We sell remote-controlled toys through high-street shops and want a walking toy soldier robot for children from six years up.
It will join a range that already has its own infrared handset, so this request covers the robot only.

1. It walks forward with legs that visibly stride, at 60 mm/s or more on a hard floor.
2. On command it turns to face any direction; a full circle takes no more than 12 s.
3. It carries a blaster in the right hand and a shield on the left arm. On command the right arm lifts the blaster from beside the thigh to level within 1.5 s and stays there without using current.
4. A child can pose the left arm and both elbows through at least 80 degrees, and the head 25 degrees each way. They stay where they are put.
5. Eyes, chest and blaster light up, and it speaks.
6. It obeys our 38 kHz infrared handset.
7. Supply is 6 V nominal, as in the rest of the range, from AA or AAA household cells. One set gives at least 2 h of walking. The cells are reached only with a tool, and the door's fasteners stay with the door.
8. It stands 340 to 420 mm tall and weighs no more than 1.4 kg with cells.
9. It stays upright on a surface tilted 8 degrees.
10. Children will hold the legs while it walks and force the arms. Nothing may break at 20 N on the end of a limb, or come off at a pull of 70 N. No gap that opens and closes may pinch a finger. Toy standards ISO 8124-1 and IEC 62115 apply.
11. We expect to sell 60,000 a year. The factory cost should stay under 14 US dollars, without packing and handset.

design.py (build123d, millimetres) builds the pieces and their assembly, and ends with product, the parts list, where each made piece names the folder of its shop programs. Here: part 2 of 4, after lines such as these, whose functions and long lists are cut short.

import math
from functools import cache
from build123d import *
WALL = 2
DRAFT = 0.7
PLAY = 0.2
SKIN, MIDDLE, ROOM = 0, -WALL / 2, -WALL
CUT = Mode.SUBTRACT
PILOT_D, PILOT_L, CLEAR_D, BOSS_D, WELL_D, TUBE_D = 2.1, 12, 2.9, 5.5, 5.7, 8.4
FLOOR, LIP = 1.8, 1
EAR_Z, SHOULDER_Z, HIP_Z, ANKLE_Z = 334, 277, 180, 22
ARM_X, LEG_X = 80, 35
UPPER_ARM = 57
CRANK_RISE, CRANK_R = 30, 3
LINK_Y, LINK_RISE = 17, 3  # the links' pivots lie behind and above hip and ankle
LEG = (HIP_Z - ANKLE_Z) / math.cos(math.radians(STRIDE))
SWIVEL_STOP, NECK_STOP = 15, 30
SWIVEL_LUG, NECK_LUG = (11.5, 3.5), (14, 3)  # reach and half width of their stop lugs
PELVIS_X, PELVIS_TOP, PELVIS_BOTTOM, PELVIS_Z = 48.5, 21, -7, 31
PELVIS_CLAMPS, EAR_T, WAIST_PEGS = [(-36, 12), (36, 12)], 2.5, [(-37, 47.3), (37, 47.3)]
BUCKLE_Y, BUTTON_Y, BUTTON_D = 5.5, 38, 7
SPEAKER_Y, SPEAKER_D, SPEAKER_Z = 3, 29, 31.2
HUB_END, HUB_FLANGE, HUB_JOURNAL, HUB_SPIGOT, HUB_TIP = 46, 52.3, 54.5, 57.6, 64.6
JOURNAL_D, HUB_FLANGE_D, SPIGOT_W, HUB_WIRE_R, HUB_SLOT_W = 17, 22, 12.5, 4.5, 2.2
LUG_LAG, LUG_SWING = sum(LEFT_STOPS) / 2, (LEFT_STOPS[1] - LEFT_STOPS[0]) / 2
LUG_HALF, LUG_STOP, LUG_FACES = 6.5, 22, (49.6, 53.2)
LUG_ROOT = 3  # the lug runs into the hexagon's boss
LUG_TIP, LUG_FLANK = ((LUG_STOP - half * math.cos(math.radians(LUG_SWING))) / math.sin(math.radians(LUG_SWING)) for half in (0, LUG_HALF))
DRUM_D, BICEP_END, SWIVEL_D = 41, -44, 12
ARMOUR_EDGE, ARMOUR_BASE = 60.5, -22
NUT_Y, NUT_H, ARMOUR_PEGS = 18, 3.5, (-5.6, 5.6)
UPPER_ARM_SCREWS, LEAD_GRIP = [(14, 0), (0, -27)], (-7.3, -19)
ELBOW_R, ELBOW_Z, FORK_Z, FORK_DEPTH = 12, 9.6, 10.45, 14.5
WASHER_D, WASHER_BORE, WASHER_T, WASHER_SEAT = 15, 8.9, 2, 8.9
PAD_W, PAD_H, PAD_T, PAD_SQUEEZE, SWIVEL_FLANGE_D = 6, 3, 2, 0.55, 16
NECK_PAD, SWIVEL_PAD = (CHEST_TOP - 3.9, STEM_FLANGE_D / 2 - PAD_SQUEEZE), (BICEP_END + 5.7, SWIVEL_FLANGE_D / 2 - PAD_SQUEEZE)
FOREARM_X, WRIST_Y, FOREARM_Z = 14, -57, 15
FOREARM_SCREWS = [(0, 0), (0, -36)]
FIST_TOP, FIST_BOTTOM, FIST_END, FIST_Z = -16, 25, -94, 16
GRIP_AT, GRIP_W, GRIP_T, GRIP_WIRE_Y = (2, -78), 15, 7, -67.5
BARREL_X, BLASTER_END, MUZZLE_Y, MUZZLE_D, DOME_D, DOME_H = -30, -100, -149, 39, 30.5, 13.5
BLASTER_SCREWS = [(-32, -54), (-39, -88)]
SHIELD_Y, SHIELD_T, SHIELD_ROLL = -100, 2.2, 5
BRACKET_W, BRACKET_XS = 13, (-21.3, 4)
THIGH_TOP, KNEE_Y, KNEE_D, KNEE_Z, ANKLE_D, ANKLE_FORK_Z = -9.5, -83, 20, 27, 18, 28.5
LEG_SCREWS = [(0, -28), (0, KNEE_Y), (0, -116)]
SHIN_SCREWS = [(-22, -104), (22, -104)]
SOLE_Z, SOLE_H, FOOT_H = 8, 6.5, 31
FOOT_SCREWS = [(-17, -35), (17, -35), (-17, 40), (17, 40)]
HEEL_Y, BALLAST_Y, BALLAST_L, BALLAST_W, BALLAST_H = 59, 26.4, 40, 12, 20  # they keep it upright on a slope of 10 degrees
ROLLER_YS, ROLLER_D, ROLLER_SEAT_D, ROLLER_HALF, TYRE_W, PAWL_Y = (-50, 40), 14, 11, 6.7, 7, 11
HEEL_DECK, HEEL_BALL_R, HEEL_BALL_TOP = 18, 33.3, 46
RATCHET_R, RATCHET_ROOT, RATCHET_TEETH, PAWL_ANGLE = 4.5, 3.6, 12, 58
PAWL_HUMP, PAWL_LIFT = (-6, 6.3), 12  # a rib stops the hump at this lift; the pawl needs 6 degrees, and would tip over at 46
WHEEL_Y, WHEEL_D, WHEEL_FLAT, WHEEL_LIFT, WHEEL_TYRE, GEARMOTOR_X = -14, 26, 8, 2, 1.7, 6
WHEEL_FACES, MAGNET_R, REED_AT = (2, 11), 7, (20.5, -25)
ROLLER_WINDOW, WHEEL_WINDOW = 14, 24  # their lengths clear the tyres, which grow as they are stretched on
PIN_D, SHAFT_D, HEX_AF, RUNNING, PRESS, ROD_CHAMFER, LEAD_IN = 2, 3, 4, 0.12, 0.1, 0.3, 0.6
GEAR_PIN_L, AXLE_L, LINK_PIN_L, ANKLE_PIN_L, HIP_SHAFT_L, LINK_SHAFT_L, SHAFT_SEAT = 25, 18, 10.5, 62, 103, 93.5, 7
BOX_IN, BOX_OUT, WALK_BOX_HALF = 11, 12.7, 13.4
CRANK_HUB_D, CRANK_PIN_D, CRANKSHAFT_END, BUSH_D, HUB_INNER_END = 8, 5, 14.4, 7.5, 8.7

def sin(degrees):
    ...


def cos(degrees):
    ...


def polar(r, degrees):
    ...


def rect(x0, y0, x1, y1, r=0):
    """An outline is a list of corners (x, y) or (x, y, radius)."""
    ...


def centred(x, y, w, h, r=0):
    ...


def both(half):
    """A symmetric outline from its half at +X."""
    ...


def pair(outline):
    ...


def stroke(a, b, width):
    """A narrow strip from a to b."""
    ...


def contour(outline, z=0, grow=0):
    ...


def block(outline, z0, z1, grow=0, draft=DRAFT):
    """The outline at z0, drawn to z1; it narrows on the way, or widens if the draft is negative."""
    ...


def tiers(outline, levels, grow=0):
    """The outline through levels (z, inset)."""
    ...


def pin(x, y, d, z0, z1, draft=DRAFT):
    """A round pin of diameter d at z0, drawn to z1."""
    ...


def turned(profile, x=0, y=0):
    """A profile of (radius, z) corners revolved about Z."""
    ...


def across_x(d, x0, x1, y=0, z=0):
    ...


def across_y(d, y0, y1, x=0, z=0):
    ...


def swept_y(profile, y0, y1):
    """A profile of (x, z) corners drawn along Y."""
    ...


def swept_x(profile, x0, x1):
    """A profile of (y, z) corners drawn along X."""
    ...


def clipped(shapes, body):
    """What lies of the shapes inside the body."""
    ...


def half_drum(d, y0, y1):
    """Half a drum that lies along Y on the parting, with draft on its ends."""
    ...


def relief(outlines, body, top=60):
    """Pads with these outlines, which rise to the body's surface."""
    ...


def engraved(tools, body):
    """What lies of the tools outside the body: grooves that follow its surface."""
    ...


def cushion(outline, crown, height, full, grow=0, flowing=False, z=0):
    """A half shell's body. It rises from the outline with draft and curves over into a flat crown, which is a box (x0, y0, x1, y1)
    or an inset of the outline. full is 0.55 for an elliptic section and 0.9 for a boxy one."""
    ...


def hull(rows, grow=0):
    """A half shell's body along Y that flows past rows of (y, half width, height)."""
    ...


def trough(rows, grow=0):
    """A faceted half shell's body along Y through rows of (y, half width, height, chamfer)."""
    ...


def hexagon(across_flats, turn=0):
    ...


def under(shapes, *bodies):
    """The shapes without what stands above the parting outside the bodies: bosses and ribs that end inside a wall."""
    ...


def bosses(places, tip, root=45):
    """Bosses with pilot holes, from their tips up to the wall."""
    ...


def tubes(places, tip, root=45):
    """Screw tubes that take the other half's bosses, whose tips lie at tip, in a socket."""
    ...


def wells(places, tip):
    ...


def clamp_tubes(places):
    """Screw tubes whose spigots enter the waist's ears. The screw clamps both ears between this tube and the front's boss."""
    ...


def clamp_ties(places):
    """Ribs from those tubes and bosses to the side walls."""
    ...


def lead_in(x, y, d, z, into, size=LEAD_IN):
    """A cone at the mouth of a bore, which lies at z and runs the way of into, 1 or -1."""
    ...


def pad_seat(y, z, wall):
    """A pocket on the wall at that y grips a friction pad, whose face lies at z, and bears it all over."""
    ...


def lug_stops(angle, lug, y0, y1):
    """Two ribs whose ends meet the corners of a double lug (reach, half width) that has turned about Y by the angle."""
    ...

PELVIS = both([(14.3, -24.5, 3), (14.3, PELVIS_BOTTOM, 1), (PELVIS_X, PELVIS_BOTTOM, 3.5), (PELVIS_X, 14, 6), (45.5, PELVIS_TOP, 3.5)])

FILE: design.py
@cache
def pelvis_skin(grow=SKIN):
    return cushion(PELVIS, 3, PELVIS_Z, 0.93, grow)


def pelvis_bodies(back, grow):
    """On the back, a pod holds the speaker."""
    return [pelvis_skin(grow)] + [pin(0, SPEAKER_Y, SPEAKER_D + 2 * WALL + 1 + 2 * grow, 0, SPEAKER_Z + WALL + grow, 0.55)] * back


def pelvis_notches():
    """Openings for legs and waist, and the bearings of the hip shaft."""
    legs = [swept_y([(s * 14.8, -1), (s * 46.6, -1), (s * 46.2, 23), (s * 15.2, 23)], PELVIS_BOTTOM - 2, PELVIS_BOTTOM + 2.6) for s in (1, -1)]
    return [*legs, swept_y(both([(37.2, -1), (36.8, 21)]), PELVIS_TOP - 2.8, PELVIS_TOP + 2), *[across_x(SHAFT_D + RUNNING, s * 45, s * 51) for s in (1, -1)]]


def hip_horns():
    """The horns, and the pads on which the belt stands."""
    pads = [block(o, 20, 24.5, draft=0.55) for o in pair(rect(22, PELVIS_TOP - 1.5, 34, PELVIS_TOP + 0.4))]
    return pads + [tiers(o, [(0, 0), (22, 0.3), (25, 1.2)]) for o in pair([(38, 20, 0.3), (44.8, 18, 0.3), (43.5, 23.5, 1.4), (38, 23.5, 1.4)])]


@cache
def make_pelvis_front():
    with BuildPart() as pelvis:
        add([pelvis_skin(), *hip_horns()])
        add(relief(pair([(24.5, 0.6, 1), (46.6, -0.6, 1), (46.6, 14.6, 1), (24.5, 13.6, 1)]), pelvis_skin(0.5)))
        add([tiers(o, [(PELVIS_Z, 0), (PELVIS_Z + 0.7, 0.05), (PELVIS_Z + 1.7, 0.7)]) for k in range(5) for o in pair(centred(35.4, 1.9 + 2.6 * k, 21, 2.25, 0.9))])  # ribbed panels
        add(relief(pair([(4.5, -22.5), (9, -22.5), (8, -15), (5.5, -15)]) + [both([(3.2, -23.5), (2.4, -20)])], pelvis_skin(0.8)))
        add(pelvis_skin(ROOM), mode=CUT)
        add(under(bosses(PELVIS_CLAMPS, EAR_T - LIP) + clamp_ties(PELVIS_CLAMPS), pelvis_skin(MIDDLE)))
        add(pelvis_notches() + [pin(x, BUCKLE_Y, 3.1, 27, 33, 0) for x in (-10, 10)], mode=CUT)
    return pelvis.part


@cache
def make_pelvis_back():
    with BuildPart() as pelvis:
        add(pelvis_bodies(True, SKIN) + hip_horns())
        add(pelvis_bodies(True, ROOM), mode=CUT)
        forks = [block(o, LINK_Y - 4, 40, draft=-0.55) for y in (-2.4, 2.4) for o in pair(rect(44.6, LINK_RISE + y - 0.9, PELVIS_X, LINK_RISE + y + 0.9))]  # they carry the ends of the links' shaft
        add(under(clamp_tubes(PELVIS_CLAMPS) + clamp_ties(PELVIS_CLAMPS) + forks, pelvis_skin(MIDDLE)))
        slot = tiers(centred(0, LINK_RISE, 2 * PELVIS_X, SHAFT_D + 0.1), [(-1, -0.7), (LINK_Y - 3.9, -0.55), (LINK_Y - 2, -0.04), (LINK_Y + 2, 0)])  # with a lead-in
        add(clipped([slot], block(centred(0, LINK_RISE, LINK_SHAFT_L + 0.6, 8), LINK_Y + 3, -2, draft=-0.55)), mode=CUT)
        add(pelvis_notches() + wells(PELVIS_CLAMPS, EAR_T), mode=CUT)
        grille = [(0, 0)] + [polar(5, 60 * k) for k in range(6)] + [polar(10, 30 * k) for k in range(12)]
        add([pin(x, SPEAKER_Y + y, 2, SPEAKER_Z - 1, SPEAKER_Z + 3, 0) for x, y in grille], mode=CUT)
        mirror(about=Plane.XY, mode=Mode.REPLACE)
    return pelvis.part


BUCKLE = both([(11, -17.3, 1), (19.5, -9.5, 1), (19.5, 9.5, 1), (11, 17.3, 1)])


@cache
def make_buckle():
    with BuildPart() as buckle:
        add(tiers(BUCKLE, [(0, 0), (3.6, 0.1), (5, 1.3)]))
        for x in (-20.3, 20.3):
            add(turned([(0, 0), (4, 0), (3.8, 4.8), (3, 5.2), (2.4, 4.3), (1.8, 4.3), (1.4, 5.6), (0, 5.6)], x, 8.5))
        add(block(BUCKLE, 4.4, 6, -2.6, -10), mode=CUT)
        add(turned([(7.4, 4), (9.6, 4), (9.2, 5.8), (7.8, 5.8)], -4.5, -5))  # dial
        add([block(centred(-4.5 + x, -5 + y, 2.4, 2.4), 4, 6.2, draft=8) for x, y in (polar(8.8, a) for a in (0, 90, 180, 270))])
        add([block(stroke((-9.2, -9.7), (-6.6, -7.1), 1.2), 4, 5.2, draft=5), block([(4.5, -13.4), (10.4, -13.4), (15.6, -8.6), (15.6, -1.2), (8.4, -7.2)], 4, 4.9, draft=5)])  # pointer and plate
        add([block(centred(0, 10, 21.4, 3.8, 1.6), 4, 4.8, draft=5)] + [pin(2.9 * k, 10, 2.6, 4.5, 5.9, 15) for k in range(-3, 4)])
        add([block(stroke(a, b, 1.2), 4, 5.1, draft=5) for a, b in (((6.5, -6.5), (14, 0)), ((7, 5.5), (10.5, 1.5)), ((10, 6.5), (13, 3)))])
        add(block(BUCKLE, -1, 2.7, ROOM, 1), mode=CUT)
        add([pin(x, 0, 3, -2.5, 3, 0) for x in (-10, 10)])
    return buckle.part


# ---------------------------------------------------------------- Arms: Y runs up the arm, Z outward, and forward is -X

def diamond(width, radius):
    """A square with its corners on the axes."""
    return [(*polar(width / 2 / cos(45), 90 * k), radius) for k in range(4)]


@cache
def make_shoulder_hub():
    """Z is the distance from the robot's middle. The stop lug points to -Y; the blaster's lead is laid into the open slot at +Y."""
    with BuildPart() as hub:
        lug = [(0, -LUG_TIP, 1), (LUG_HALF, -LUG_FLANK), (LUG_HALF, -LUG_ROOT), (-LUG_HALF, -LUG_ROOT), (-LUG_HALF, -LUG_FLANK)]
        add([pin(0, 0, HUB_FLANGE_D, HUB_FLANGE, HUB_JOURNAL, 0), block(lug, *LUG_FACES, draft=0)])
        add([pin(0, 0, JOURNAL_D, HUB_JOURNAL, HUB_SPIGOT, 0.55), block(diamond(SPIGOT_W, 2), HUB_SPIGOT, HUB_TIP, draft=0.55)])
        add(block(diamond(9.2, 1.2), HUB_JOURNAL, HUB_TIP + 1, draft=-0.55), mode=CUT)
        add([pin(0, 0, 5.2, HUB_TIP, HUB_JOURNAL - 1, -0.55), pin(0, 0, 8.6, HUB_END, HUB_FLANGE + 1, -0.55)])
        seat = tiers(hexagon(HEX_AF - PRESS), [(HUB_END, -0.15), (HUB_END + 2.8, 0), (HUB_JOURNAL, 0)])  # with a lead-in
        add([pin(0, 0, PILOT_D, HUB_TIP + 1, HUB_TIP - 8, 0.55), seat], mode=CUT)
        add(tiers(rect(-HUB_SLOT_W / 2, HUB_WIRE_R - 1, HUB_SLOT_W / 2, HUB_FLANGE_D), [(HUB_END - 1, -0.07), (HUB_FLANGE, 0), (HUB_TIP + 1, -0.13)]), mode=CUT)
    return hub.part


DRUM_Z = ARM_X - HUB_SPIGOT
SOCKET_FLOOR = ARM_X - HUB_TIP


@cache
def upper_arm_bodies(inner, grow):
    """The biceps, and the drum or ball of the shoulder."""
    biceps = cushion(rect(-17, BICEP_END, 17, -6, 7), (-3, -36, 3, -14), 16.8, 0.66, grow)
    ball = pin(0, 0, DRUM_D + 2 * grow, 0, DRUM_Z + grow, 1) if inner else cushion(centred(0, 0, DRUM_D, DRUM_D, DRUM_D / 2 - 0.3), (-6, -6, 6, 6), 14, 0.6, grow)
    return [biceps, ball]


def upper_arm_notches():
    """The swivel's bearing, and the holes for the armour's screw and pegs."""
    return [across_y(SWIVEL_D + PLAY, BICEP_END - 2, BICEP_END + 5), across_y(2.8, NUT_Y - 7, DRUM_D / 2 + 2), *[across_y(3.7, NUT_Y - 1.6, DRUM_D / 2 + 2, x) for x in ARMOUR_PEGS]]


def upper_arm_blank(inner):
    with BuildPart() as arm:
        add(upper_arm_bodies(inner, SKIN))
        if not inner:
            add(relief([centred(0, y, 24, 1.8) for y in (-24, -27.5, -31, -34.5)], cushion(rect(-17, BICEP_END, 17, -6, 7), (-3, -36, 3, -14), 16.8, 0.66, 0.6)))
        add(upper_arm_bodies(inner, ROOM), mode=CUT)
        stops = lug_stops(SWIVEL_STOP, SWIVEL_LUG, BICEP_END + 1, BICEP_END + 8)
        pocket = [block(rect(-half, NUT_Y - NUT_H - 0.4, half, NUT_Y + 0.05), z0, z1, draft=draft) for half, z0, z1, draft in ((2.6, -1, 2.4, 0), (1.5, 0, 31, 0.55))]  # takes M2.5 lock nuts up to 3.8 high
        nut_box = block(rect(-4, NUT_Y - NUT_H - 1.7, 4, DRUM_D / 2), 0, 30, draft=-0.55).cut(*pocket)
        bearing = block(rect(-7.8, BICEP_END + 0.5, 7.8, BICEP_END + 3.4), 0, 30, draft=-0.55)
        grip = block(centred(*LEAD_GRIP, 5.4, 1.2), 0.2, 30, draft=-0.55).cut(block(centred(*LEAD_GRIP, 1.7, 3), 3, -1, draft=-0.55))  # it grips the blaster's lead
        fixing = [*tubes(UPPER_ARM_SCREWS, 0), block(rect(15.9, -3.6, 20, 3.6), 0, 30, draft=-0.55), grip] if inner else bosses(UPPER_ARM_SCREWS, 0) + pad_seat(*SWIVEL_PAD, BICEP_END)
        add(under([bearing, *stops, nut_box, *fixing], *upper_arm_bodies(inner, MIDDLE)))
        add(upper_arm_notches(), mode=CUT)
    return arm.part


def hub_socket():
    return block(centred(0, 0, SPIGOT_W + 0.15, SPIGOT_W + 0.15, 1.9), DRUM_Z + 0.01, SOCKET_FLOOR, draft=0.55)


@cache
def make_upper_arm_inner():
    with BuildPart() as arm:
        add(upper_arm_blank(True))
        add(block(centred(0, 0, SPIGOT_W + 4.5, SPIGOT_W + 4.5, 4), SOCKET_FLOOR - FLOOR, DRUM_Z - 1, draft=-0.55))
        add([hub_socket(), *wells(UPPER_ARM_SCREWS, 0)], mode=CUT)
        window = block(centred(HUB_WIRE_R, 0, 3.7, 4.9, 0.4), 10, SOCKET_FLOOR + 0.5, draft=0).rotate(Axis.Z, 90 - LUG_LAG)  # the blaster's JST ZH plug, 4.5 x 3.4, goes through it
        add([pin(0, 0, CLEAR_D, 10, 20, 0), window], mode=CUT)
        mirror(about=Plane.XY, mode=Mode.REPLACE)
    return arm.part


@cache
def make_upper_arm_outer():
    return upper_arm_blank(False)


# The shoulder armour is drawn upright: X runs outward from the robot's middle and Z up from the shoulder axis.
ARMOUR = [(20, -27.5), (96, -27.5), (117.5, -13), (117.5, 13), (96, 27.5), (20, 27.5)]
ARMOUR_RIM = [(40, ARMOUR_BASE + 2), (83, ARMOUR_BASE + 2), (92, -13), (118, -1.5)]
FIN = [(2, 63, 110, 18, 6), (22, 72, 98.5, 11.5, 4.5), (33.5, 82.5, 86.5, 2.6, 1.5)]  # height, inner and outer end, half width at the ridge and at the ends
ARMOUR_RIB = [(69, 25.2), (84, 24), (98, 20.6), (97, 18.6), (84, 21.4), (82, 21.7), (86, 13), (82, 13), (78, 22.1), (69, 22.8)]
ARMOUR_SEAT = DRUM_D / 2 + FLOOR


@cache
def armour_skin(grow=SKIN):
    return cushion(ARMOUR, (45, -2, 70, 2), 46, 0.68, grow, flowing=True, z=ARMOUR_BASE)


def armour_fin(grow):
    rings = [[(x0, -end, end / 3), (84, -half, half / 3), (x1, -end, end / 3), (x1, end, end / 3), (84, half, half / 3), (x0, end, end / 3)] for _, x0, x1, half, end in FIN]
    return Solid.make_loft([contour(rings[0], FIN[0][0], 1.2 * grow), contour(rings[1], FIN[1][0] + grow / 2, grow), contour(rings[2], FIN[2][0] + 1.8 * grow)])


def armour_underside(rise=0):
    """All that lies under the rim."""
    return swept_y([(x, z + rise) for x, z in ARMOUR_RIM] + [(160, ARMOUR_RIM[-1][1] + rise), (160, -60), (0, -60), (0, ARMOUR_RIM[0][1] + rise)], -70, 70)


def armour_tools():
    """The open side toward the chest, and the screw's well."""
    return [block(rect(0, -70, ARMOUR_EDGE, 70), ARMOUR_BASE + 2, 40, draft=-0.55), pin(ARM_X, 0, WELL_D, ARMOUR_SEAT, 40, -1)]


@cache
def make_shoulder_armour():
    with BuildPart() as armour:
        add([armour_skin(), armour_fin(SKIN)])
        bands = [block(rect(50, -40, ARMOUR_EDGE + 7, 40), ARMOUR_BASE, 40), armour_underside(5).cut(block(rect(0, -80, 84, 80), ARMOUR_BASE - 40, 40, draft=-0.55))]
        add(clipped([bands[0].fuse(bands[1])], armour_skin(0.7)))
        for s in (1, -1):  # a rib along each flank, with a branch up to the fin
            add(clipped([block([(x, s * y) for x, y in ARMOUR_RIB], ARMOUR_BASE, 40, draft=0.55)], armour_skin(1)))
        add([armour_skin(ROOM), armour_fin(ROOM)], mode=CUT)
        post = pin(ARM_X, 0, TUBE_D, DRUM_D / 2, 40, -1).fuse(*[pin(ARM_X, y, 3.4, NUT_Y - 0.4, 40, -0.55) for y in ARMOUR_PEGS])  # its pegs keep it from turning
        add(clipped([post], armour_skin(MIDDLE).fuse(armour_fin(MIDDLE))))
        add([armour_underside(), *armour_tools(), pin(ARM_X, 0, 2.8, 10, 30, 0)], mode=CUT)
    return armour.part


ELBOW_TOP = UPPER_ARM + BICEP_END - 0.2
ELBOW = [(-ELBOW_R, -ELBOW_R, ELBOW_R - 0.1), (ELBOW_R, -ELBOW_R, ELBOW_R - 0.1), (ELBOW_R, ELBOW_TOP, 2), (-ELBOW_R, ELBOW_TOP, 2)]


def elbow_body(grow):
    return tiers(ELBOW, [(0, 0), (ELBOW_Z + grow, 0.15)], grow)


def elbow_notches():
    """The ways of the blaster's leads."""
    slot = block([(-7, 0.5), (-16, 4), (-16, -16), (3, -16), (1.5, -7), (-5, -5)], -1, 1.6, draft=0)
    return [across_y(6, ELBOW_TOP - 4, ELBOW_TOP + 9), slot]


def washer_seat():
    return pin(0, 0, WASHER_D + 0.8, WASHER_SEAT, ELBOW_Z + 1, 0)


def heel_core():
    return pin(10.8, -9.6, 2.6, 0, 7.2, 1)


ELBOW_PEGS = [(-12.2, 9.8), (5.3, ELBOW_TOP + 5.9)]


@cache
def elbow_half():
    stop = 0.05 - FORK_DEPTH
    with BuildPart() as elbow:
        add(elbow_body(SKIN))
        add(block(ELBOW, 0, 2.8, 0.5, 0).cut(block(rect(-20, 9, 20, 20), -1, 4, draft=0)))  # middle band
        heel, nose = [(5, -9), (9.5, stop), (FOREARM_X, stop), (FOREARM_X, -6), (11, 0)], [(-11, 2), (stop, 7), (stop, ELBOW_TOP - 0.2), (-11, ELBOW_TOP - 0.2)]
        add([block(o, 0, 9, draft=0.55) for o in (heel, nose)])  # the forearm's bulkhead meets them when it is straight and when it is bent
        add([half_drum(SWIVEL_D, ELBOW_TOP - 1, ELBOW_TOP + 4.5), half_drum(SWIVEL_FLANGE_D, ELBOW_TOP + 3.9, ELBOW_TOP + 7.9)])  # swivel
        add(block(centred(0, ELBOW_TOP + 5.9, 2 * SWIVEL_LUG[0], 3.7), 0, SWIVEL_LUG[1], draft=0.5))  # its stop lugs
        add(elbow_body(ROOM), mode=CUT)
        add(pin(0, 0, 11.6, 0, ELBOW_Z - 1, -0.55))
        add([pin(0, 0, TUBE_D + 0.4, -1, 12, -0.55), washer_seat(), heel_core(), *elbow_notches()], mode=CUT)
    return elbow.part


@cache
def make_elbow_left():
    with BuildPart() as elbow:
        add([elbow_half()] + [pin(x, y, 1.7, 1, -2, 0) for x, y in ELBOW_PEGS])
    return elbow.part


def elbow_sockets():
    return [pin(x, y, 1.8, -1, 2.4, 0) for x, y in ELBOW_PEGS]


@cache
def make_elbow_right():
    with BuildPart() as elbow:
        add(elbow_half())
        add(elbow_sockets(), mode=CUT)
        mirror(about=Plane.XY, mode=Mode.REPLACE)
    return elbow.part


@cache
def make_friction_washer():
    """Rubber of 40 Shore A, squeezed 22%: a pair holds the elbow with 0.5 N m, and one the left shoulder with 0.25 N m."""
    with BuildPart() as washer:
        with BuildSketch():
            Circle(WASHER_D / 2)
            Circle(WASHER_BORE / 2, mode=CUT)
        extrude(amount=WASHER_T)
    return washer.part


PAD = centred(0, 0, PAD_W, PAD_H, 0.6)


def make_friction_pad():
    """Rubber of 70 Shore A, squeezed 27%: it holds neck or swivel with 0.1 N m."""
    with BuildPart() as pad:
        extrude(Face(contour(PAD)), PAD_T)
    return pad.part


COVER_PEGS = (-25, -42)


def forearm_body(grow):
    rows = [(WRIST_Y - 3, FOREARM_X - 1, FOREARM_Z - 1, 3), (-21, FOREARM_X, FOREARM_Z, 3), (-14, FOREARM_X, FORK_Z + WALL, 2), (15, FOREARM_X, FORK_Z + WALL, 2)]
    return clipped([block(rect(-30, WRIST_Y - grow, 30, 14), 0, 20)], trough(rows, grow))[0]


def forearm_tools():
    """What is cut away to leave the fork's ear."""
    ear = block(both([(13, -20), (13, -FORK_DEPTH - 0.5), (10.6, -11, 6), (10.8, 10.8, 10)]), 0, 21, draft=0.55)
    return [block(rect(-30, -FORK_DEPTH, 30, 30), 0, 20, draft=-0.55).cut(ear)]


def forearm_notches():
    """For the wrist, and under the ear."""
    return [block(centred(0, WRIST_Y + 1, 12.3, 5), -1, 5.1, draft=0.55), block(rect(-30, -FORK_DEPTH - 0.1, 30, 30), 0, FORK_Z, draft=0.55)]


def forearm_blank():
    with BuildPart() as forearm:
        add(forearm_body(SKIN))
        add(pin(0, 0, 17, FORK_Z + 1, FORK_Z + 3.6, 12))  # elbow disc
        add(forearm_body(ROOM), mode=CUT)
        bulkhead = block(rect(-FOREARM_X, -FORK_DEPTH - 2.4, FOREARM_X, 1 - FORK_DEPTH), 0, 20, draft=-0.55).cut(block(centred(0, -FORK_DEPTH, 15, 8), -1, 2, draft=0))
        add(under([bulkhead], forearm_body(MIDDLE)))  # it takes the elbow's stops, and the leads pass under it
        add(forearm_tools() + forearm_notches(), mode=CUT)
    return forearm.part


@cache
def make_forearm_inner():
    with BuildPart() as forearm:
        add(forearm_blank())
        add([block(centred(x, -34, 1.8, 22), FOREARM_Z - 1.4, FOREARM_Z + 0.5, draft=5) for x in (-7.5, 7.5)])
        add(under(tubes(FOREARM_SCREWS, 0), forearm_body(MIDDLE)))
        add(wells(FOREARM_SCREWS, 0), mode=CUT)
        mirror(about=Plane.XY, mode=Mode.REPLACE)
    return forearm.part


@cache
def make_forearm_outer():
    with BuildPart() as forearm:
        add(forearm_blank())
        add(under(bosses(FOREARM_SCREWS, 0), forearm_body(MIDDLE)))
        add(pin(0, 0, TUBE_D, WASHER_SEAT - 3, FORK_Z + 1, -0.55).cut(pin(0, 0, BOSS_D - 1, 0, FORK_Z, 0)))  # the elbow's journal
        add([pin(0, y, 3.1, 11, 17, 0) for y in COVER_PEGS], mode=CUT)  # for the cover's pegs
    return forearm.part


COVER_EDGE, GUARD_Z = -7, 19.7
GUARD = [(-9, -86, 3), (9, -86, 3), (13, -70, 6), (12, -46, 1.7), (-12, -46, 1.7), (-13, -70, 6)]


def cover_body(grow):
    height = FOREARM_Z + WALL + 0.1 - COVER_EDGE
    return trough([(WRIST_Y - 5, FOREARM_X + 1.7, height - 1, 4), (-21, FOREARM_X + 2.3, height, 4), (-10, FOREARM_X + 2.3, height, 4)], grow).moved(Pos(0, 0, COVER_EDGE))


def cover_tools():
    """The cover's two open ends; the hand guard runs on past the lower one."""
    return [block(rect(-30, -17.5, 30, 0), COVER_EDGE, 30, draft=-0.55), block(rect(-30, -95, 30, WRIST_Y + 0.5), COVER_EDGE, 30, draft=-0.55)]


def guard_pocket():
    return block(rect(-10.2, WRIST_Y - 2, 10.2, -48), 10, GUARD_Z - 2)


@cache
def make_forearm_cover():
    with BuildPart() as cover:
        add(cover_body(SKIN))
        add(clipped([block(rect(-30, -26, 30, -12), COVER_EDGE, 30)], cover_body(0.5)))
        add(block(GUARD, GUARD_Z - 2, FOREARM_Z - 1, draft=-1))  # root of the hand guard
        add([cover_body(ROOM), *cover_tools(), guard_pocket()], mode=CUT)
        add(tiers(GUARD, [(GUARD_Z - 2, 0), (GUARD_Z, 0.1), (GUARD_Z + 1, 1.6)]))
        add(pin(0, -68, 7, GUARD_Z, GUARD_Z + 2.2, 15))  # stud
        add([pin(0, y, 3, FOREARM_Z - 3, FOREARM_Z + 1, 0) for y in COVER_PEGS])
    return cover.part


FIST = [(FIST_TOP, FIST_END, 8), (FIST_BOTTOM, FIST_END, 8), (FIST_BOTTOM, -69, 12), (13, WRIST_Y - 0.3, 4), (FIST_TOP, WRIST_Y - 0.3, 8)]
FIST_CROWN = (-8, -86, 18, -68)


@cache
def fist_bodies(inner, grow):
    """The hand and, on its inner side, the thumb."""
    thumb = [cushion(rect(FIST_TOP + 0.6, -88, 2, -61, 7), (-9, -78, -5, -70), 24, 0.75, grow)] * inner
    return [cushion(FIST, FIST_CROWN, FIST_Z, 0.75, grow), *thumb]

def fist_notches():
    """The slot for the grip and the ways of the blaster's leads."""
    return [block(centred(FIST_TOP + 1, GRIP_AT[1], 6, GRIP_W + 0.3), -1, GRIP_T / 2 + 0.1, draft=0.55), across_y(4.5, WRIST_Y - 5, WRIST_Y + 7), across_x(3, FIST_TOP - 2, FIST_TOP + 4, GRIP_WIRE_Y)]


def fist_half(inner):
    with BuildPart() as fist:
        add(fist_bodies(inner, SKIN))
        fingers = [rect(FIST_TOP + 3.2 + 9.4 * k, -99, FIST_TOP + 11.4 + 9.4 * k, -72 if inner else -83, 2) for k in range(4)]
        add(relief(fingers, cushion(FIST, FIST_CROWN, FIST_Z, 0.75, 1.5)))
        add([block(centred(0, WRIST_Y + 0.5, 12, 4), 0, 5), block(centred(0, WRIST_Y + 3.2, 16, 2), 0, 7)])  # wrist
        add(fist_bodies(inner, ROOM), mode=CUT)
        rib = block(centred(GRIP_AT[0] + 6.3, GRIP_AT[1], 1.4, GRIP_W - 1), GRIP_T / 2 + 0.1, 30, draft=-0.55)  # it bears on the grip's end
        add(under([rib, *(tubes([GRIP_AT], 0) if inner else bosses([GRIP_AT], 0))], *fist_bodies(inner, MIDDLE)))
        add(fist_notches() + wells([GRIP_AT], 0) * inner, mode=CUT)
    return fist.part


@cache
def make_left_fist_inner():
    return mirror(fist_half(True), Plane.XY)


@cache
def make_left_fist_outer():
    return fist_half(False)


@cache
def make_right_fist_inner():
    return mirror(make_left_fist_inner(), Plane.YZ)


@cache
def make_right_fist_outer():
    return mirror(make_left_fist_outer(), Plane.YZ)


# ---------------------------------------------------------------- Blaster and shield

BLASTER = [(-17.2, -43, 3), (-17.2, BLASTER_END, 2), (-46, BLASTER_END, 2), (-46, -52, 4), (-36, -43, 3)]


def blaster_bodies(grow):
    return [tiers(BLASTER, [(0, 0), (7.5 + grow / 2, 0.15), (11 + grow, 1.7)], grow)]


def blaster_notches():
    return [block(centred(BARREL_X, BLASTER_END + 1, 9.25, 6), -1, 4.6, draft=0.55), across_x(3, -21, -16, GRIP_WIRE_Y)]


def grip_tongue():
    return block(rect(-18.5, GRIP_AT[1] - GRIP_W / 2, GRIP_AT[0] + 8, GRIP_AT[1] + GRIP_W / 2, 1), 0, GRIP_T / 2, draft=0.55).cut(pin(*GRIP_AT, TUBE_D + 0.3, -1, 5, -0.55))


def blaster_half(screwed):
    with BuildPart() as blaster:
        add(blaster_bodies(SKIN))
        add(tiers(rect(-48.3, -101, -44.5, -64, 1.2), [(0, 0), (5.5, 0.1), (7, 0.9)]))  # rail
        add(tiers(rect(-48.8, -120.5, -45, -97, 1.2), [(0, 0), (8, 0.1), (9.5, 0.9)]))  # hood over the muzzle's cone
        add(tiers([(-45, -50, 1), (-45, -64, 1), (-50, -62, 1), (-50, -54, 1)], [(0, 0), (3.5, 0.1), (4.5, 0.8)]))  # sight
        add([block(centred(x, -72, 2, 20), 10, 11.8, draft=5) for x in (-23, -27, -31)])
        add(grip_tongue())
        add(blaster_bodies(ROOM), mode=CUT)
        add(under(tubes(BLASTER_SCREWS, 0) if screwed else bosses(BLASTER_SCREWS, 0), *blaster_bodies(MIDDLE)))
        add(blaster_notches() + wells(BLASTER_SCREWS, 0) * screwed, mode=CUT)
    return blaster.part


@cache
def make_blaster_left():
    return blaster_half(True)


@cache
def make_blaster_right():
    return mirror(blaster_half(False), Plane.XY)


MUZZLE_L = BLASTER_END - MUZZLE_Y - 0.2
MUZZLE_CATCH, MUZZLE_END = MUZZLE_L + WALL + 0.4, MUZZLE_L + WALL + 2.8


def muzzle_body(grow):
    r = MUZZLE_D / 2 + grow
    return turned([(0, min(grow, 0)), (r, min(grow, 0)), (r - 0.5, 14, 60), (r - 2, 27 + grow, 2.5), (14.2 + grow, 27.6 + grow), (11 + grow, MUZZLE_L + grow), (0, MUZZLE_L + grow)])


def muzzle_ribs(length):
    """Four ribs, which run out along the drum."""
    rib = Solid.make_loft([contour(rect(MUZZLE_D / 2 - 1.4, -2.2, MUZZLE_D / 2 + 2.6, 2.2, 1.2), 0), contour(rect(MUZZLE_D / 2 - 1.9, -0.8, MUZZLE_D / 2 - 0.4, 0.8, 0.5), length)], ruled=True)
    return [rib.rotate(Axis.Z, 90 * k) for k in range(4)]


def ring_pegs(d, z0, z1):
    """They line up the ribs of ring and muzzle."""
    return [pin(s * (MUZZLE_D / 2 + 0.5), 0, d, z0, z1, 0) for s in (1, -1)]


def ring_sockets():
    return ring_pegs(1.6, -1, 2)


def muzzle_windows():
    """The core reaches through them to form the spigot's two catches."""
    return [block(o, MUZZLE_CATCH, MUZZLE_L - 3, draft=-0.55) for o in pair(rect(4.4, -4.7, 7.2, 4.7))]


@cache
def make_muzzle():
    """Z runs back from the seam with the ring."""
    with BuildPart() as muzzle:
        add([muzzle_body(SKIN), *muzzle_ribs(20)])
        add(block(centred(0, 0, 14, 9), MUZZLE_L - 0.5, MUZZLE_END, draft=0.55))  # the blaster's halves close round this spigot
        add([muzzle_body(ROOM), *muzzle_windows(), *ring_sockets(), pin(0, 0, 5.05, MUZZLE_L - 3, MUZZLE_END + 1, 0)], mode=CUT)
    return muzzle.part


@cache
def make_muzzle_ring():
    with BuildPart() as ring:
        add(turned([(0, 0), (MUZZLE_D / 2, 0), (MUZZLE_D / 2 - 0.2, 2), (MUZZLE_D / 2 - 1.6, 9.5, 1), (0, 9.5)]))
        add(muzzle_ribs(6) + ring_pegs(1.5, 0.5, -1.6))
        add(turned([(0, -1), (18.3, -1), (18.2, 1.3), (16.6, 1.3), (DOME_D / 2 + 0.15, 9), (DOME_D / 2 + 0.15, 11), (0, 11)]), mode=CUT)
    return ring.part


def dome_body(grow):
    r = DOME_D / 2 + grow
    return turned([(0, min(grow, 0)), (r, min(grow, 0)), (r - 0.3, DOME_H + grow, 10.5 + grow), (0, DOME_H + grow)])


@cache
def make_dome():
    with BuildPart() as dome:
        add([dome_body(SKIN), pin(0, 0, 36.2, 0, 1.2, 0), turned([(16.1, -1.5), (17.2, -1.5), (17.35, 0.5), (16, 0.5)])])  # its flange, and the lip that centres it in the muzzle
        add(dome_body(-1.3), mode=CUT)
    return dome.part


# The shield is drawn face up: X runs outward and Y up from the forearm's axis.
SHIELD = [(-30, 32, 2), (-32, -23), (-27, -23), (-23, -19), (14, -19), (19, -22, 2), (30, -12, 3), (32, 1), (26, 1, 2), (26, 11, 2), (33, 23), (33, 32, 1)]
HANDLE_XS, HANDLE_Y, HANDLE_Z = (-22, 15), 27, 4.2
SHIELD_PLATE = [(-28, -10, 2), (-31.5, -25, 2), (-31, -55, 9), (12, -55, 11), (15, -10, 2)]
PLATE_PEGS = [(-18, -14.5), (8, -14.5)]


def shield_back():
    """Flange, hooks and the grip's socket."""
    hooks = [block(rect(x, y0, x + 1.8, y1), 0, -7, draft=1) for x, y0, y1 in ((-47.8, -22.5, 0.5), (31, 24, 31), (29.4, -7, 0.6))]
    seat = rect(-BRACKET_W / 2, -BRACKET_XS[1], BRACKET_W / 2, -BRACKET_XS[0])
    socket = block(seat, 0, -3, 1.9, 1).cut(block(seat, 1, -4, 0.1, 0))
    return [*hooks, block([(-29.8, 30), (-31.6, -21), (-29.8, -21), (-28, 30)], 0, -9, draft=1).cut(block(rect(-40, -30, -20, -8), 1, -10, draft=0)), socket.rotate(Axis.Z, -SHIELD_ROLL)]


def plate_sockets():
    return [pin(x, y, 3.1, -1, SHIELD_T - 0.9, 0) for x, y in PLATE_PEGS]


@cache
def make_shield():
    with BuildPart() as shield:
        add(block(SHIELD, 0, SHIELD_T, draft=2))
        add(block([(-30, 1), (-48, 1), (-48, -23), (-31, -23), (-31, -17), (-43, -17), (-43, -5), (-30, -5)], 0, SHIELD_T, draft=2))  # side lug
        add([block(stroke((x, y), (x + 27, y + 21), 2.4), SHIELD_T - 0.2, SHIELD_T + 0.9, draft=30) for x, y in ((-25, -2), (-20, -9), (-10, -12))])
        add([block(rect(x - 4.6, HANDLE_Y - 5, x + 4.6, 32.5, 3), 0, HANDLE_Z, draft=3) for x in HANDLE_XS])
        add(block([(14.5, -16.5), (19, -19.5, 2), (28, -11.3, 2), (28.5, -6.5), (20.5, -10, 9)], SHIELD_T - 0.2, SHIELD_T + 0.8, draft=20))  # corner boss
        add([block(rect(-47, y, -30.8, y + 1.6), 0, -5, draft=1) for y in (-22.4, -1.1)])  # the side lug's webs
        add(shield_back())
        add([pin(x, HANDLE_Y, 3.1, -1, 6, 0) for x in HANDLE_XS] + plate_sockets(), mode=CUT)
    return shield.part


@cache
def make_shield_handle():
    with BuildPart() as handle:
        (left, right), foot, top = HANDLE_XS, HANDLE_Y - 3, HANDLE_Y + 20
        bow = [(left - 2.8, foot, 2), (left + 2.8, foot, 2), (left + 2.8, top - 5.6, 2), (right - 2.8, top - 5.6, 2), (right - 2.8, foot, 2), (right + 2.8, foot, 2), (right + 2.8, top, 7), (left - 2.8, top, 7)]
        add(tiers(bow, [(0, 1.2), (1.2, 0.1), (2, 0), (2.8, 0.1), (4, 1.2)]))
        add([pin(x, HANDLE_Y, 3, 1, -3, 0) for x in HANDLE_XS])
    return handle.part


@cache
def make_shield_plate():
    """The lower plate lies against the shield's back."""
    with BuildPart() as plate:
        add(block(SHIELD_PLATE, -2, 0, draft=1))
        add([turned([(0, -0.9), (2.8, -0.9), (4.6, 0.1), (0, 0.1)], x, y) for x in (-19.5, 4) for y in (-30, -46)], mode=CUT)  # dimples
        add([pin(x, y, 3, -1, SHIELD_T - 1, 0) for x, y in PLATE_PEGS])
    return plate.part


@cache
def make_shield_grip():
    """It leaves the top of the fist and reaches over the knuckles."""
    with BuildPart() as grip:
        add(grip_tongue())
        (top, end), knuckles = BRACKET_XS, FIST_TOP - 0.3
        add(block([(top, -68, 2), (top, SHIELD_Y), (end, SHIELD_Y), (end, SHIELD_Y + 3.6), (knuckles + 2.3, SHIELD_Y + 3.6), (knuckles, -93), (knuckles, -68)], 0, BRACKET_W / 2, draft=0.55))
        cores = [rect(knuckles + 1.5, GRIP_AT[1] - 5, GRIP_AT[0] - 6.5, GRIP_AT[1] + 5, 1), rect(top + 1.7, SHIELD_Y + 1.8, knuckles - 1.7, -70, 0.7)]
        add([block(o, 1.2, BRACKET_W, draft=-0.55) for o in cores], mode=CUT)
        mirror(about=Plane.XY)
    return grip.part


# ---------------------------------------------------------------- Legs: Y runs up from the hip axis, Z across from the leg's middle

LEVER_Z, HIP_PLATE_Z = 19, 17.2
HIP_PLATE_LEAD_IN = 0.3  # short, because the plate's blind bore is the leg's outer bearing
LEG_END = -134


@cache
def leg_body(inner, grow=SKIN):
    """Thigh, knee, and the flare to the ankle's fork."""
    top = LEVER_Z if inner else HIP_PLATE_Z
    thigh = [(-54, 20.5, 18, 6), (-44, 21, top, 6)] if inner else [(-54, 20.5, 13.5, 5), (-44, 21, 13.5, 5), (-39, 21, top, 6)]
    rows = [(-LEG - 12, 18, ANKLE_FORK_Z, 7), (-131, 18, ANKLE_FORK_Z, 7), (-111, 18, 15, 5), (-60, 18, 15, 5), *thigh, (42, 21, top, 6)]
    return trough(rows, grow)


def leg_tools(inner):
    """What is cut away to leave the ankle's ear and, above the thigh, the lever or the hip plate."""
    ear = block([(-10.5, -125), (-9, -LEG - 9, 8.9), (9, -LEG - 9, 8.9), (10.5, -125)], 0, 41, 0.3, 0.55)
    plate = both([(9, -15), (9, 6, 20), (7.5, CRANK_RISE + 8.5, 6)]) if inner else both([(14.5, -15), (14.5, 11, 6), (8, 18.5, 4)])
    return [block(rect(-40, -200, 40, LEG_END), 0, 40, draft=-0.55).cut(ear), block(rect(-40, THIGH_TOP, 40, 60), 0, 40, draft=-0.55).cut(block(plate, 0, 41, draft=0.55))]


def knee_disc(grow):
    return turned([(0, 5), (KNEE_D / 2 + grow, 5), (KNEE_D / 2 - 0.3 + grow, KNEE_Z - 1.5 + grow / 2), (KNEE_D / 2 - 2 + grow, KNEE_Z + grow), (0, KNEE_Z + grow)], 0, KNEE_Y)


def leg_blank(inner):
    with BuildPart() as leg:
        add([leg_body(inner), knee_disc(SKIN)])
        bands = [rect(-30, y - 6.4, 30, y) for y in (-12, -19.6, -27.2, -34.8, -42.4)]
        add(clipped([tiers(o, [(0, 0), (16.5 if inner else 13.2, 0.2)]) for o in bands], leg_body(inner, 1)))  # armour bands
        add(turned([(0, 13.5), (7, 13.5), (6.8, 17.6 + inner), (5.6, 18.4 + inner), (3, 18.4 + inner), (2.6, 17.9 + inner), (0, 17.9 + inner)], 0, -63))  # stud over the knee
        add(turned([(0, 27), (ANKLE_D / 2 - 0.3, 27), (ANKLE_D / 2 - 0.5, 31), (5.5, 33.2), (0, 33.2)], 0, -LEG))
        add(tiers(both([(6.5, -LEG), (9.5, -129, 2)]), [(24, 0), (ANKLE_FORK_Z, 0.1), (ANKLE_FORK_Z + 0.9, 2)]))  # it stiffens the ear
        add([leg_body(inner, ROOM), knee_disc(ROOM)], mode=CUT)
        add(leg_tools(inner), mode=CUT)
        add([block(o, 0, 12.5 if inner else 8.8) for o in pair(rect(19.1, THIGH_TOP - 1, 20.9, -3))])  # the walls go on into the pelvis
        add([pin(0, -LEG, SHAFT_D + RUNNING, 25, 31.5, 0), turned([(3.2, 26), (6.8, 26), (6.6, 30), (3.3, 30.6)], 0, -LEG), lead_in(0, -LEG, SHAFT_D + RUNNING, ANKLE_FORK_Z - WALL, 1)], mode=CUT)
    return leg.part


def leg_middle(inner):
    return [leg_body(inner, MIDDLE), knee_disc(MIDDLE)]


def ankle_core():
    return turned([(0, 20), (7.6, 20), (7.4, 30.6), (4, 32.2), (0, 32.2)], 0, -LEG)


def link_guides():
    """Ribs that keep the link from buckling sideways; the legs share their halves, so there are some before and behind."""
    return [block(o, LINK_T / 2 + 0.4, 40, draft=-0.55) for y in (-16, -66) for o in pair(rect(LINK_SHANK[0] + 1, y - 0.7, 23, y + 0.7))]


LEG_TIP, LINK_SHANK, LINK_T, LINK_WEB, LINK_EYE_R = 3, (5.2, 15.4), 4.4, 1.6, 3.4  # the shank runs between the screws and the back wall
HIP_TUBE_END = PELVIS_X - WALL - 0.4 - LEG_X


@cache
def make_leg_inner():
    with BuildPart() as leg:
        add(leg_blank(True))
        add(under(tubes(LEG_SCREWS, -LEG_TIP) + link_guides(), *leg_middle(True)))
        add(pin(0, 0, 7.4, -HIP_TUBE_END, LEVER_Z - 1, -0.55))  # spacer tube round the hip shaft
        add(block(both([(8.7, -18, 3), (8.7, 6, 20), (7.2, CRANK_RISE + 8.2, 5.7)]), LEVER_Z - 3.2, LEVER_Z - 1, draft=0))  # lever
        add(pin(0, 0, 6.6, LEVER_Z - 1, LEG_X - BOX_OUT - 0.3, 0.55))
        add(wells(LEG_SCREWS, -LEG_TIP) + [pin(0, 0, SHAFT_D + RUNNING, -20, 30, 0), pin(0, 0, 4.2, LEVER_Z - 2, -HIP_TUBE_END - 1, -0.55)], mode=CUT)
        slot = tiers(centred(0, CRANK_RISE, CRANK_PIN_D + PLAY, 2 * CRANK_R + CRANK_PIN_D + 1, 2.5), [(10, 0), (LEVER_Z - 0.5, 0), (LEVER_Z + 0.5, -1)])  # the crank's, with a lead-in
        add([slot, lead_in(0, 0, SHAFT_D + RUNNING, LEG_X - BOX_OUT - 0.3, -1)], mode=CUT)
        mirror(about=Plane.XY, mode=Mode.REPLACE)
    return leg.part


@cache
def make_leg_outer():
    with BuildPart() as leg:
        add(leg_blank(False))
        add(under(bosses(LEG_SCREWS, LEG_TIP) + link_guides(), *leg_middle(False)))
        add(block(both([(13.6, -5), (13.6, 10.5, 6), (7.6, 17.6, 4)]), PELVIS_X + 0.4 - LEG_X, HIP_PLATE_Z - 1, draft=0))
        add(pin(0, 0, 12, HIP_PLATE_Z - 1, HIP_PLATE_Z + 0.7, 20))
        add([pin(0, 0, SHAFT_D + RUNNING, 10, HIP_SHAFT_L / 2 + 0.3 - LEG_X, 0), lead_in(0, 0, SHAFT_D + RUNNING, PELVIS_X + 0.4 - LEG_X, 1, HIP_PLATE_LEAD_IN)], mode=CUT)
    return leg.part


@cache
def make_leg_link():
    """About its upper eye. Both ends are cranked, so that the eyes lie further back than the leg is deep; the shank is an I-beam."""
    (front, back), r = (x - LINK_Y for x in LINK_SHANK), LINK_EYE_R
    outline = [(-2, r, 3), (r, r, r - 0.1), (r, -1.6, 2), (back, -9, 8), (back, 14 - LEG, 8), (r, 2 - LEG, 3), (r, -r - LEG, r - 0.1), (-2, -r - LEG, 3), (front, 15 - LEG, 12), (front, -12, 12)]
    with BuildPart() as link:
        add(tiers(outline, [(0, 0), (LINK_T / 2, 0.03)]))
        add(block(rect(front + 1.8, 17 - LEG, back - 1.8, -14, 2), LINK_WEB / 2, LINK_T, draft=-1), mode=CUT)
        add([tool for y in (0, -LEG) for tool in (pin(0, y, SHAFT_D + RUNNING, -1, LINK_T, 0), lead_in(0, y, SHAFT_D + RUNNING, LINK_T / 2, -1))], mode=CUT)
        mirror(about=Plane.XY)
    return link.part


# The shin armour is drawn facing Z.
SHIN_ROWS = [(-150, 31.5, 39), (-128, 34.5, 37), (-104, 33, 33), (-82, 23, 30), (-58, 21, 26)]
SHIN_BACK_ROWS = [(-150, 31.5, 30), (-128, 34.5, 30), (-104, 33, 31), (-82, 23, 26), (-58, 21, 24)]
SHIN_TIP = 4


@cache
def shin_skin(front, grow=SKIN):
    return hull(SHIN_ROWS if front else SHIN_BACK_ROWS, grow)


def shin_tools(front):
    """The upper and lower edges; behind the knee the upper one is lower."""
    top = both([(40, -50), (40, -72), (22, -71), (16, -63.5, 8) if front else (16, -72.5, 8)])
    bottom = both([(45, -160), (45, -145), (31, -145), (23, -138.5, 14)])
    return [block(o, 0, 50, draft=-0.55) for o in (top, bottom)]


def shin_notches():
    return [across_x(KNEE_D + 0.2, s * 18, s * 32, KNEE_Y) for s in (1, -1)]


def shin_blank(front):
    with BuildPart() as shin:
        add(shin_skin(front))
        add(relief([both([(45, -148), (45, -134), (31, -134), (22, -129.5, 14)]), both([(30, -60), (30, -76), (19, -75), (10, -73 if front else -77.5, 10)])], shin_skin(front, 0.9)))  # hem and collar
        if front:
            add(relief([both([(7, -104, 6), (17, -96, 12), (20.5, -79.5), (11, -85.5, 16)])], shin_skin(front, 1.4)))  # knee guard
            add(relief([both([(10, -83.5, 16), (19.8, -77.5), (19.8, -76), (10, -80.5, 16)])], shin_skin(front, 2.2)))  # crescent
            add(relief([both([(18.5, -62), (18.5, -69), (10, -69.5, 10)])], shin_skin(front, 1.7)))  # the collar's upper step
            add(relief(pair([(19.4, -99), (21.8, -99.5), (23.6, -92), (22.8, -79), (21, -79), (21.6, -91.5)]), shin_skin(front, 1.1)))  # ribs from the studs to the knee
            pockets = [[(24.4, y + 4), (26.9, y + 3), (26.9, y - 3.5), (24.4, y - 2.5)] for y in (-115, -125)]
            add(engraved([block(o, 10, 45, draft=-DRAFT) for pocket in pockets for o in pair(pocket)], shin_skin(front, -0.6)), mode=CUT)
            plates = [both([(8.5, -112.8), (11, -109.5), (8.5, -106)]), both([(14.5, -127.5), (14.5, -122.5), (11.5, -118.5)])]
            add(clipped([block(o, z - 5, z + 3.5, 2.8, 30) for o, z in zip(plates, (33.2, 35.2))], shin_skin(front, 1.8)))
            add([turned([(0, 20), (3.4, 20), (3.3, 27.2), (2.6, 28.2), (1.9, 27.5), (1.3, 28.6), (0, 28.6)], x, -102.5) for x in (-21, 21)])  # studs
        add(relief([o for y in (-117, -127) for o in pair(rect(27.5, y - 3, 40, y + 3))], shin_skin(front, 0.6)))  # side vents
        add(shin_skin(front, ROOM), mode=CUT)
        rib = block(centred(0, -120, 16, 1.2), 18.15, 45, draft=-0.55)  # it bears on the leg
        add(under([rib, *(bosses(SHIN_SCREWS, SHIN_TIP) if front else tubes(SHIN_SCREWS, -SHIN_TIP))], shin_skin(front, MIDDLE)))
        add(shin_tools(front) + shin_notches() + wells(SHIN_SCREWS, -SHIN_TIP) * (not front), mode=CUT)
    return shin.part


@cache
def make_shin_front():
    return shin_blank(True)


@cache
def make_shin_back():
    return mirror(shin_blank(False), Plane.XY)


# ---------------------------------------------------------------- Feet: forward is -Y

FOOT = both([(20.5, -60, 6), (26.3, -40, 20), (26.3, HEEL_Y, 12)])
TREADS = [o for y, x in ((-52, 26.8), (-42.5, 30), (26, 29), (34, 28)) for o in pair(rect(x - 5, y - 2.8, x, y + 2.8, 0.8))]
AXLE_Z, ANKLE_PIN_Z = ROLLER_D / 2 - SOLE_Z, ANKLE_Z - SOLE_Z
WHEEL_Z, BALLAST_Z = WHEEL_D / 2 - WHEEL_LIFT - SOLE_Z, WALL - SOLE_H
CRADLE_XS = (GEARMOTOR_X - 1.5, GEARMOTOR_X - 19)
POST_IN, POST_OUT = ROLLER_HALF + 0.3, AXLE_L / 2 + 1.6
FOOT_PINS, LINK_SLOT = [(0, ANKLE_PIN_Z), (LINK_Y, ANKLE_PIN_Z + LINK_RISE)], LINK_T / 2 + 0.8


def heel_ball(grow):
    """Part of a ball about the ankle. The hem of the shin armour passes over it with a gap too narrow for a finger."""
    drop, turn = Vector(0, 1, 0) * -grow / sin(HEEL_BALL_TOP), Vector(*polar(45, HEEL_BALL_TOP))
    wedge = swept_x([(drop.Y, ANKLE_PIN_Z), (drop.Y + turn.X, ANKLE_PIN_Z + turn.Y), (45, ANKLE_PIN_Z)], -30, 30)
    ball = Solid.make_sphere(HEEL_BALL_R + grow, Plane((0, 0, ANKLE_PIN_Z), x_dir=(0, -1, 0), z_dir=(1, 0, 0)))
    return clipped(clipped([block(rect(-22.5, 6, 22.5, 45), ANKLE_PIN_Z + 0.5, 45, grow, 1)], wedge), ball)[0]


@cache
def foot_skin(grow=SKIN):
    """The toe cap slopes up to the ankle; the heel lies a finger's width below the shin armour."""
    body = cushion(FOOT, (-11, -20, 11, 12), FOOT_H, 0.6, grow)
    heel = [(60, HEEL_DECK + grow), (15 + grow, HEEL_DECK + grow), (14 + grow, 42)]
    slope = swept_x([(-70, -2), (60, -2), *heel, (-8, 38 + 1.2 * grow), (-58, 6 + 1.2 * grow), (-70, 2 + 1.2 * grow)], -40, 40)
    return clipped([body], slope)[0]


def foot_bodies(grow):
    return [foot_skin(grow), heel_ball(grow)]


def foot_notches():
    """Slots for the ankle pin."""
    return [block(centred(s * 24, 0, 9, SHAFT_D + 0.6), -1, ANKLE_PIN_Z + SHAFT_D / 2 + 0.05, draft=0.55) for s in (1, -1)]


def link_slot():
    return block(rect(-LINK_SLOT, -9, LINK_SLOT, LINK_Y + 3, 1), 22, 42, draft=0)


def ballast_room(z0, z1):
    return block(centred(0, BALLAST_Y, BALLAST_L + 0.6, BALLAST_W + 0.4), z0, z1, draft=-0.55)


@cache
def make_foot_upper():
    with BuildPart() as foot:
        add([*foot_bodies(SKIN), *[tiers(o, [(0, 0), (3, 0.1), (5.5, 0.7)]) for o in TREADS]])
        add(relief([both([(10, -53, 2), (12.5, -38, 2)]), rect(-14, -63, 14, -55.5)], foot_skin(0.7)))  # toe plate and bumper
        add(relief([rect(-13, -35, 13, -12, 2)] + [centred(x, y, 3.6, 3.6, 1) for x in (-6, 0, 6) for y in (-49, -42.5)], foot_skin(1.4)))  # instep and studs
        add(relief([centred(x, -25, 2, 12) for x in (-8, -4, 0, 4, 8)], foot_skin(2.2)))
        add(foot_bodies(ROOM), mode=CUT)
        keepers = [block(rect(s * POST_IN, y - 2, s * (POST_IN + 1.6), y + PAWL_Y + 2), 0.05, 40, draft=-0.55) for s in (1, -1) for y in ROLLER_YS]
        hump = Vector(PAWL_HUMP).rotate(Axis.Z, -PAWL_LIFT)
        keepers += [block(centred(0, y + PAWL_Y + hump.X, 2 * POST_IN + 1, 1.6), AXLE_Z + hump.Y + 0.02, 40, draft=-0.55) for y in ROLLER_YS]
        keepers += [block(rect(s * (LINK_SLOT + 0.3), y - 2, s * (LINK_SLOT + 1.9), y + 2), z + SHAFT_D / 2 + 0.05, 40, draft=-0.55) for s in (1, -1) for y, z in FOOT_PINS]
        keepers += [block(centred(x, WHEEL_Y, 1.4, 9), WHEEL_Z + 5.05, 40, draft=-0.55) for x in CRADLE_XS]
        keepers += [block(centred(x, BALLAST_Y, 1.4, BALLAST_W + 5), 11, 40, draft=-0.55).cut(ballast_room(BALLAST_Z + BALLAST_H + 0.2, 0)) for x in (-10, 10)]
        add(under(keepers + bosses(FOOT_SCREWS, 0), *foot_bodies(MIDDLE)))  # ribs that keep pins, pawls, gearmotor and ballast down
        add(foot_notches() + [link_slot()], mode=CUT)
    return foot.part


def sole_body(grow):
    return tiers(FOOT, [(0, 0), (SOLE_H - 1.5 + grow / 2, 0.1), (SOLE_H + grow, 1.2)], grow)


SIDE_BLOCK = rect(25.2, -31, 35, -13, 1.5)


def side_pocket():
    return block(SIDE_BLOCK, 8, -6.5, -2.2, 1).cut(block(rect(0, -40, 28.5, 0), 9, -9, draft=-0.6))


def sole_blank(motor):
    """The left sole, drawn with its underside along +Z."""
    with BuildPart() as sole:
        add([sole_body(SKIN), *[block(o, 0, 5, draft=2) for o in TREADS]])
        add([block(SIDE_BLOCK, 0, 5, draft=1), tiers(rect(26.7, -31, 35, -13, 1.5), [(0, 0), (-6, 0.15), (-8.5, 1.2)])])
        add(sole_body(ROOM), mode=CUT)
        floor, pin_z = SOLE_H - 1, -AXLE_Z
        for s in (1, -1):
            for y in ROLLER_YS:  # bearings of roller and pawl
                add(block(rect(s * POST_IN, y - 3, s * POST_OUT, y + PAWL_Y + 3), 0, floor, draft=-0.55))
                add([block(centred(s * POST_IN, at, AXLE_L + 0.4 - 2 * POST_IN, PIN_D + RUNNING), -1, pin_z + PIN_D / 2, draft=0) for at in (y, y + PAWL_Y)], mode=CUT)
            for (y, z), length in zip(FOOT_PINS, (16, LINK_PIN_L + 0.4)):  # posts of ankle pin and link pin
                top = -z - SHAFT_D / 2
                add(block(rect(s * (LINK_T / 2 + 0.4), y - 2.9, s * 6.9, y + 2.9), top, floor, draft=-0.55))
                add(block(centred(0, y, length, SHAFT_D + 0.02), top - 1, top + SHAFT_D, draft=0), mode=CUT)
            add(block(centred(s * 25.2, 0, 1.6, SHAFT_D - 0.2), 1, SHAFT_D / 2 - ANKLE_PIN_Z, draft=0.55))
        add(under(tubes(FOOT_SCREWS, 0), sole_body(MIDDLE)))
        nest = [block(centred(x, BALLAST_Y, 1.4, BALLAST_W + 6), 0, floor, draft=-0.55) for x in (-14, 14)] + [block(centred(0, BALLAST_Y, 50, 1.4), 0.5, floor, draft=-0.55)]
        add([solid for rib in nest for solid in rib.cut(ballast_room(floor + 0.1, -2)).solids()])
        windows = [centred(0, y, w, h) for y in ROLLER_YS for w, h in ((TYRE_W + 1.2, ROLLER_WINDOW), (2 * POST_IN - 0.4, 7.2))]  # their narrow ends keep the tyres on
        add([block(o, 3, 8, draft=0) for o in windows] + wells(FOOT_SCREWS, 0) + [side_pocket()], mode=CUT)
        if motor:  # cradle of the N20 gearmotor, the wall that keeps wheel and magnet in, the reed switch's seat, and the wheel's window
            for x in CRADLE_XS:
                add(block(centred(x, WHEEL_Y, 1.6, 16), -5, floor, draft=-0.55))
                add(block(centred(x, WHEEL_Y, 4, 12.3), -6, 5 - WHEEL_Z, draft=0.55), mode=CUT)
            add(block(rect(GEARMOTOR_X - 26, WHEEL_Y - 7, GEARMOTOR_X - 24.3, WHEEL_Y + 7), -1, floor, draft=-0.55))
            inner, outer = (GEARMOTOR_X + z for z in WHEEL_FACES)
            add([block(rect(outer + 0.5, WHEEL_Y - 9.5, outer + 1.9, WHEEL_Y + 9.5), -WHEEL_Z - 9.5, floor, draft=-0.55), block(centred(REED_AT[0] - 0.5, REED_AT[1], 3, 6), 1.25 - WHEEL_Z, floor, draft=-0.55)])
            add(block(rect(inner - 0.4, WHEEL_Y - WHEEL_WINDOW / 2, outer + 0.25, WHEEL_Y + WHEEL_WINDOW / 2), 3, 8, draft=0), mode=CUT)
    return sole.part


@cache
def make_left_sole():
    return mirror(sole_blank(True), Plane.XY)


@cache
def make_right_sole():
    return mirror(mirror(sole_blank(False), Plane.XY), Plane.YZ)


def make_ballast():
    with BuildPart() as bar:
        Box(BALLAST_L, BALLAST_W, BALLAST_H)
    return bar.part


def ratchet(first):
    """Teeth with a radial face, from which each slopes away toward larger angles."""
    return [p for k in range(RATCHET_TEETH) for a in [first + 360 * k / RATCHET_TEETH] for p in (polar(RATCHET_ROOT, a), polar(RATCHET_R, a), polar(RATCHET_R, a + 4))]


def axle_bore():
    """It widens both ways from the middle, where the mould's two pins meet."""
    return [pin(0, 0, PIN_D + RUNNING, 0, end, -0.55) for end in (-8, 8)]


@cache
def make_roller():
    """Z is its axle. The teeth stop it from rolling backward."""
    with BuildPart() as roller:
        add([pin(0, 0, ROLLER_SEAT_D, 3.7, -3.5, 0.55), pin(0, 0, 4.6, -3, -ROLLER_HALF, 0.55)])
        add(block(ratchet(PAWL_ANGLE + 2), 3.7, ROLLER_HALF, draft=0))
        add([turned([(2.35, -4), (4.2, -4), (4.1, 1.9), (2.45, 1.9)]), *axle_bore()], mode=CUT)
    return roller.part


@cache
def make_roller_tyre():
    """It is stretched 7% over its roller."""
    with BuildPart() as tyre:
        with BuildSketch():
            Circle(ROLLER_D / 2)
            Circle(ROLLER_SEAT_D / 2 - 0.4, mode=CUT)
        extrude(amount=TYRE_W / 2, both=True)
        chamfer(tyre.edges().filter_by(GeomType.CIRCLE).group_by(Edge.radius)[-1], 0.4)
    return tyre.part


@cache
def make_pawl():
    """About its pin. It lies on the ratchet by its weight, and a rib of the foot keeps it from falling over."""
    tip = polar(RATCHET_ROOT + 0.07, PAWL_ANGLE)
    back = polar(RATCHET_R + 1.3, PAWL_ANGLE - 3)
    with BuildPart() as pawl:
        add(pin(0, 0, 4.4, 4.2, -ROLLER_HALF, 0.55))
        finger = [(tip[0] - PAWL_Y, tip[1]), (back[0] - PAWL_Y, back[1]), PAWL_HUMP, (-2.5, 5.6), (2.2, 1.4), (2.2, -1.2), (0, -2.3), (-2.2, -1), (-5.2, 3.2)]
        add(block(finger, 4.2, ROLLER_HALF, draft=0))
        add(axle_bore(), mode=CUT)
    return pawl.part


def wheel_body(inset, z0, z1, taper=0):
    """The turning wheel's outline, a circle with a flat underneath, moved in by inset."""
    with BuildPart() as body:
        with BuildSketch(Plane.XY.offset(z0)) as section:
            Circle(WHEEL_D / 2 - inset)
            with Locations((0, inset - WHEEL_FLAT)):
                Rectangle(WHEEL_D, WHEEL_D, align=(Align.CENTER, Align.MAX), mode=CUT)
            fillet(section.vertices().group_by(Axis.Y)[0], 4.5 - inset)
        extrude(amount=z1 - z0, taper=taper)
    return body.part


@cache
def make_turning_wheel():
    """Z runs out from the N20 gearmotor's face. Parked on its flat, the wheel clears the floor. Running, it lifts the left foot off
    its rollers and carries it backward, round the right foot, which its ratchets hold. The magnet tells the reed switch when to park."""
    inner, outer = WHEEL_FACES
    with BuildPart() as wheel:
        add(wheel_body(WHEEL_TYRE, inner, outer, 0.55))
        add(wheel_body(WHEEL_TYRE + 1.8, inner, outer - 3, 0.55), mode=CUT)
        add(pin(0, 0, 6.2, inner, outer - 1, -0.55))
        add([pin(0, 0, 2.9, 0, 12, 0).cut(block(rect(0.95, -3, 3, 3), -1, 13, draft=0)), pin(-MAGNET_R, 0, 4.1, outer - 2, outer + 1, 0)], mode=CUT)  # 3 mm D shaft, 4 x 2 magnet
    return wheel.part


@cache
def make_turning_tyre():
    inner, outer = WHEEL_FACES
    with BuildPart() as tyre:
        add(wheel_body(0, inner + 0.5, outer - 0.5))
        add(wheel_body(WHEEL_TYRE + 0.45, inner, outer), mode=CUT)
    return tyre.part
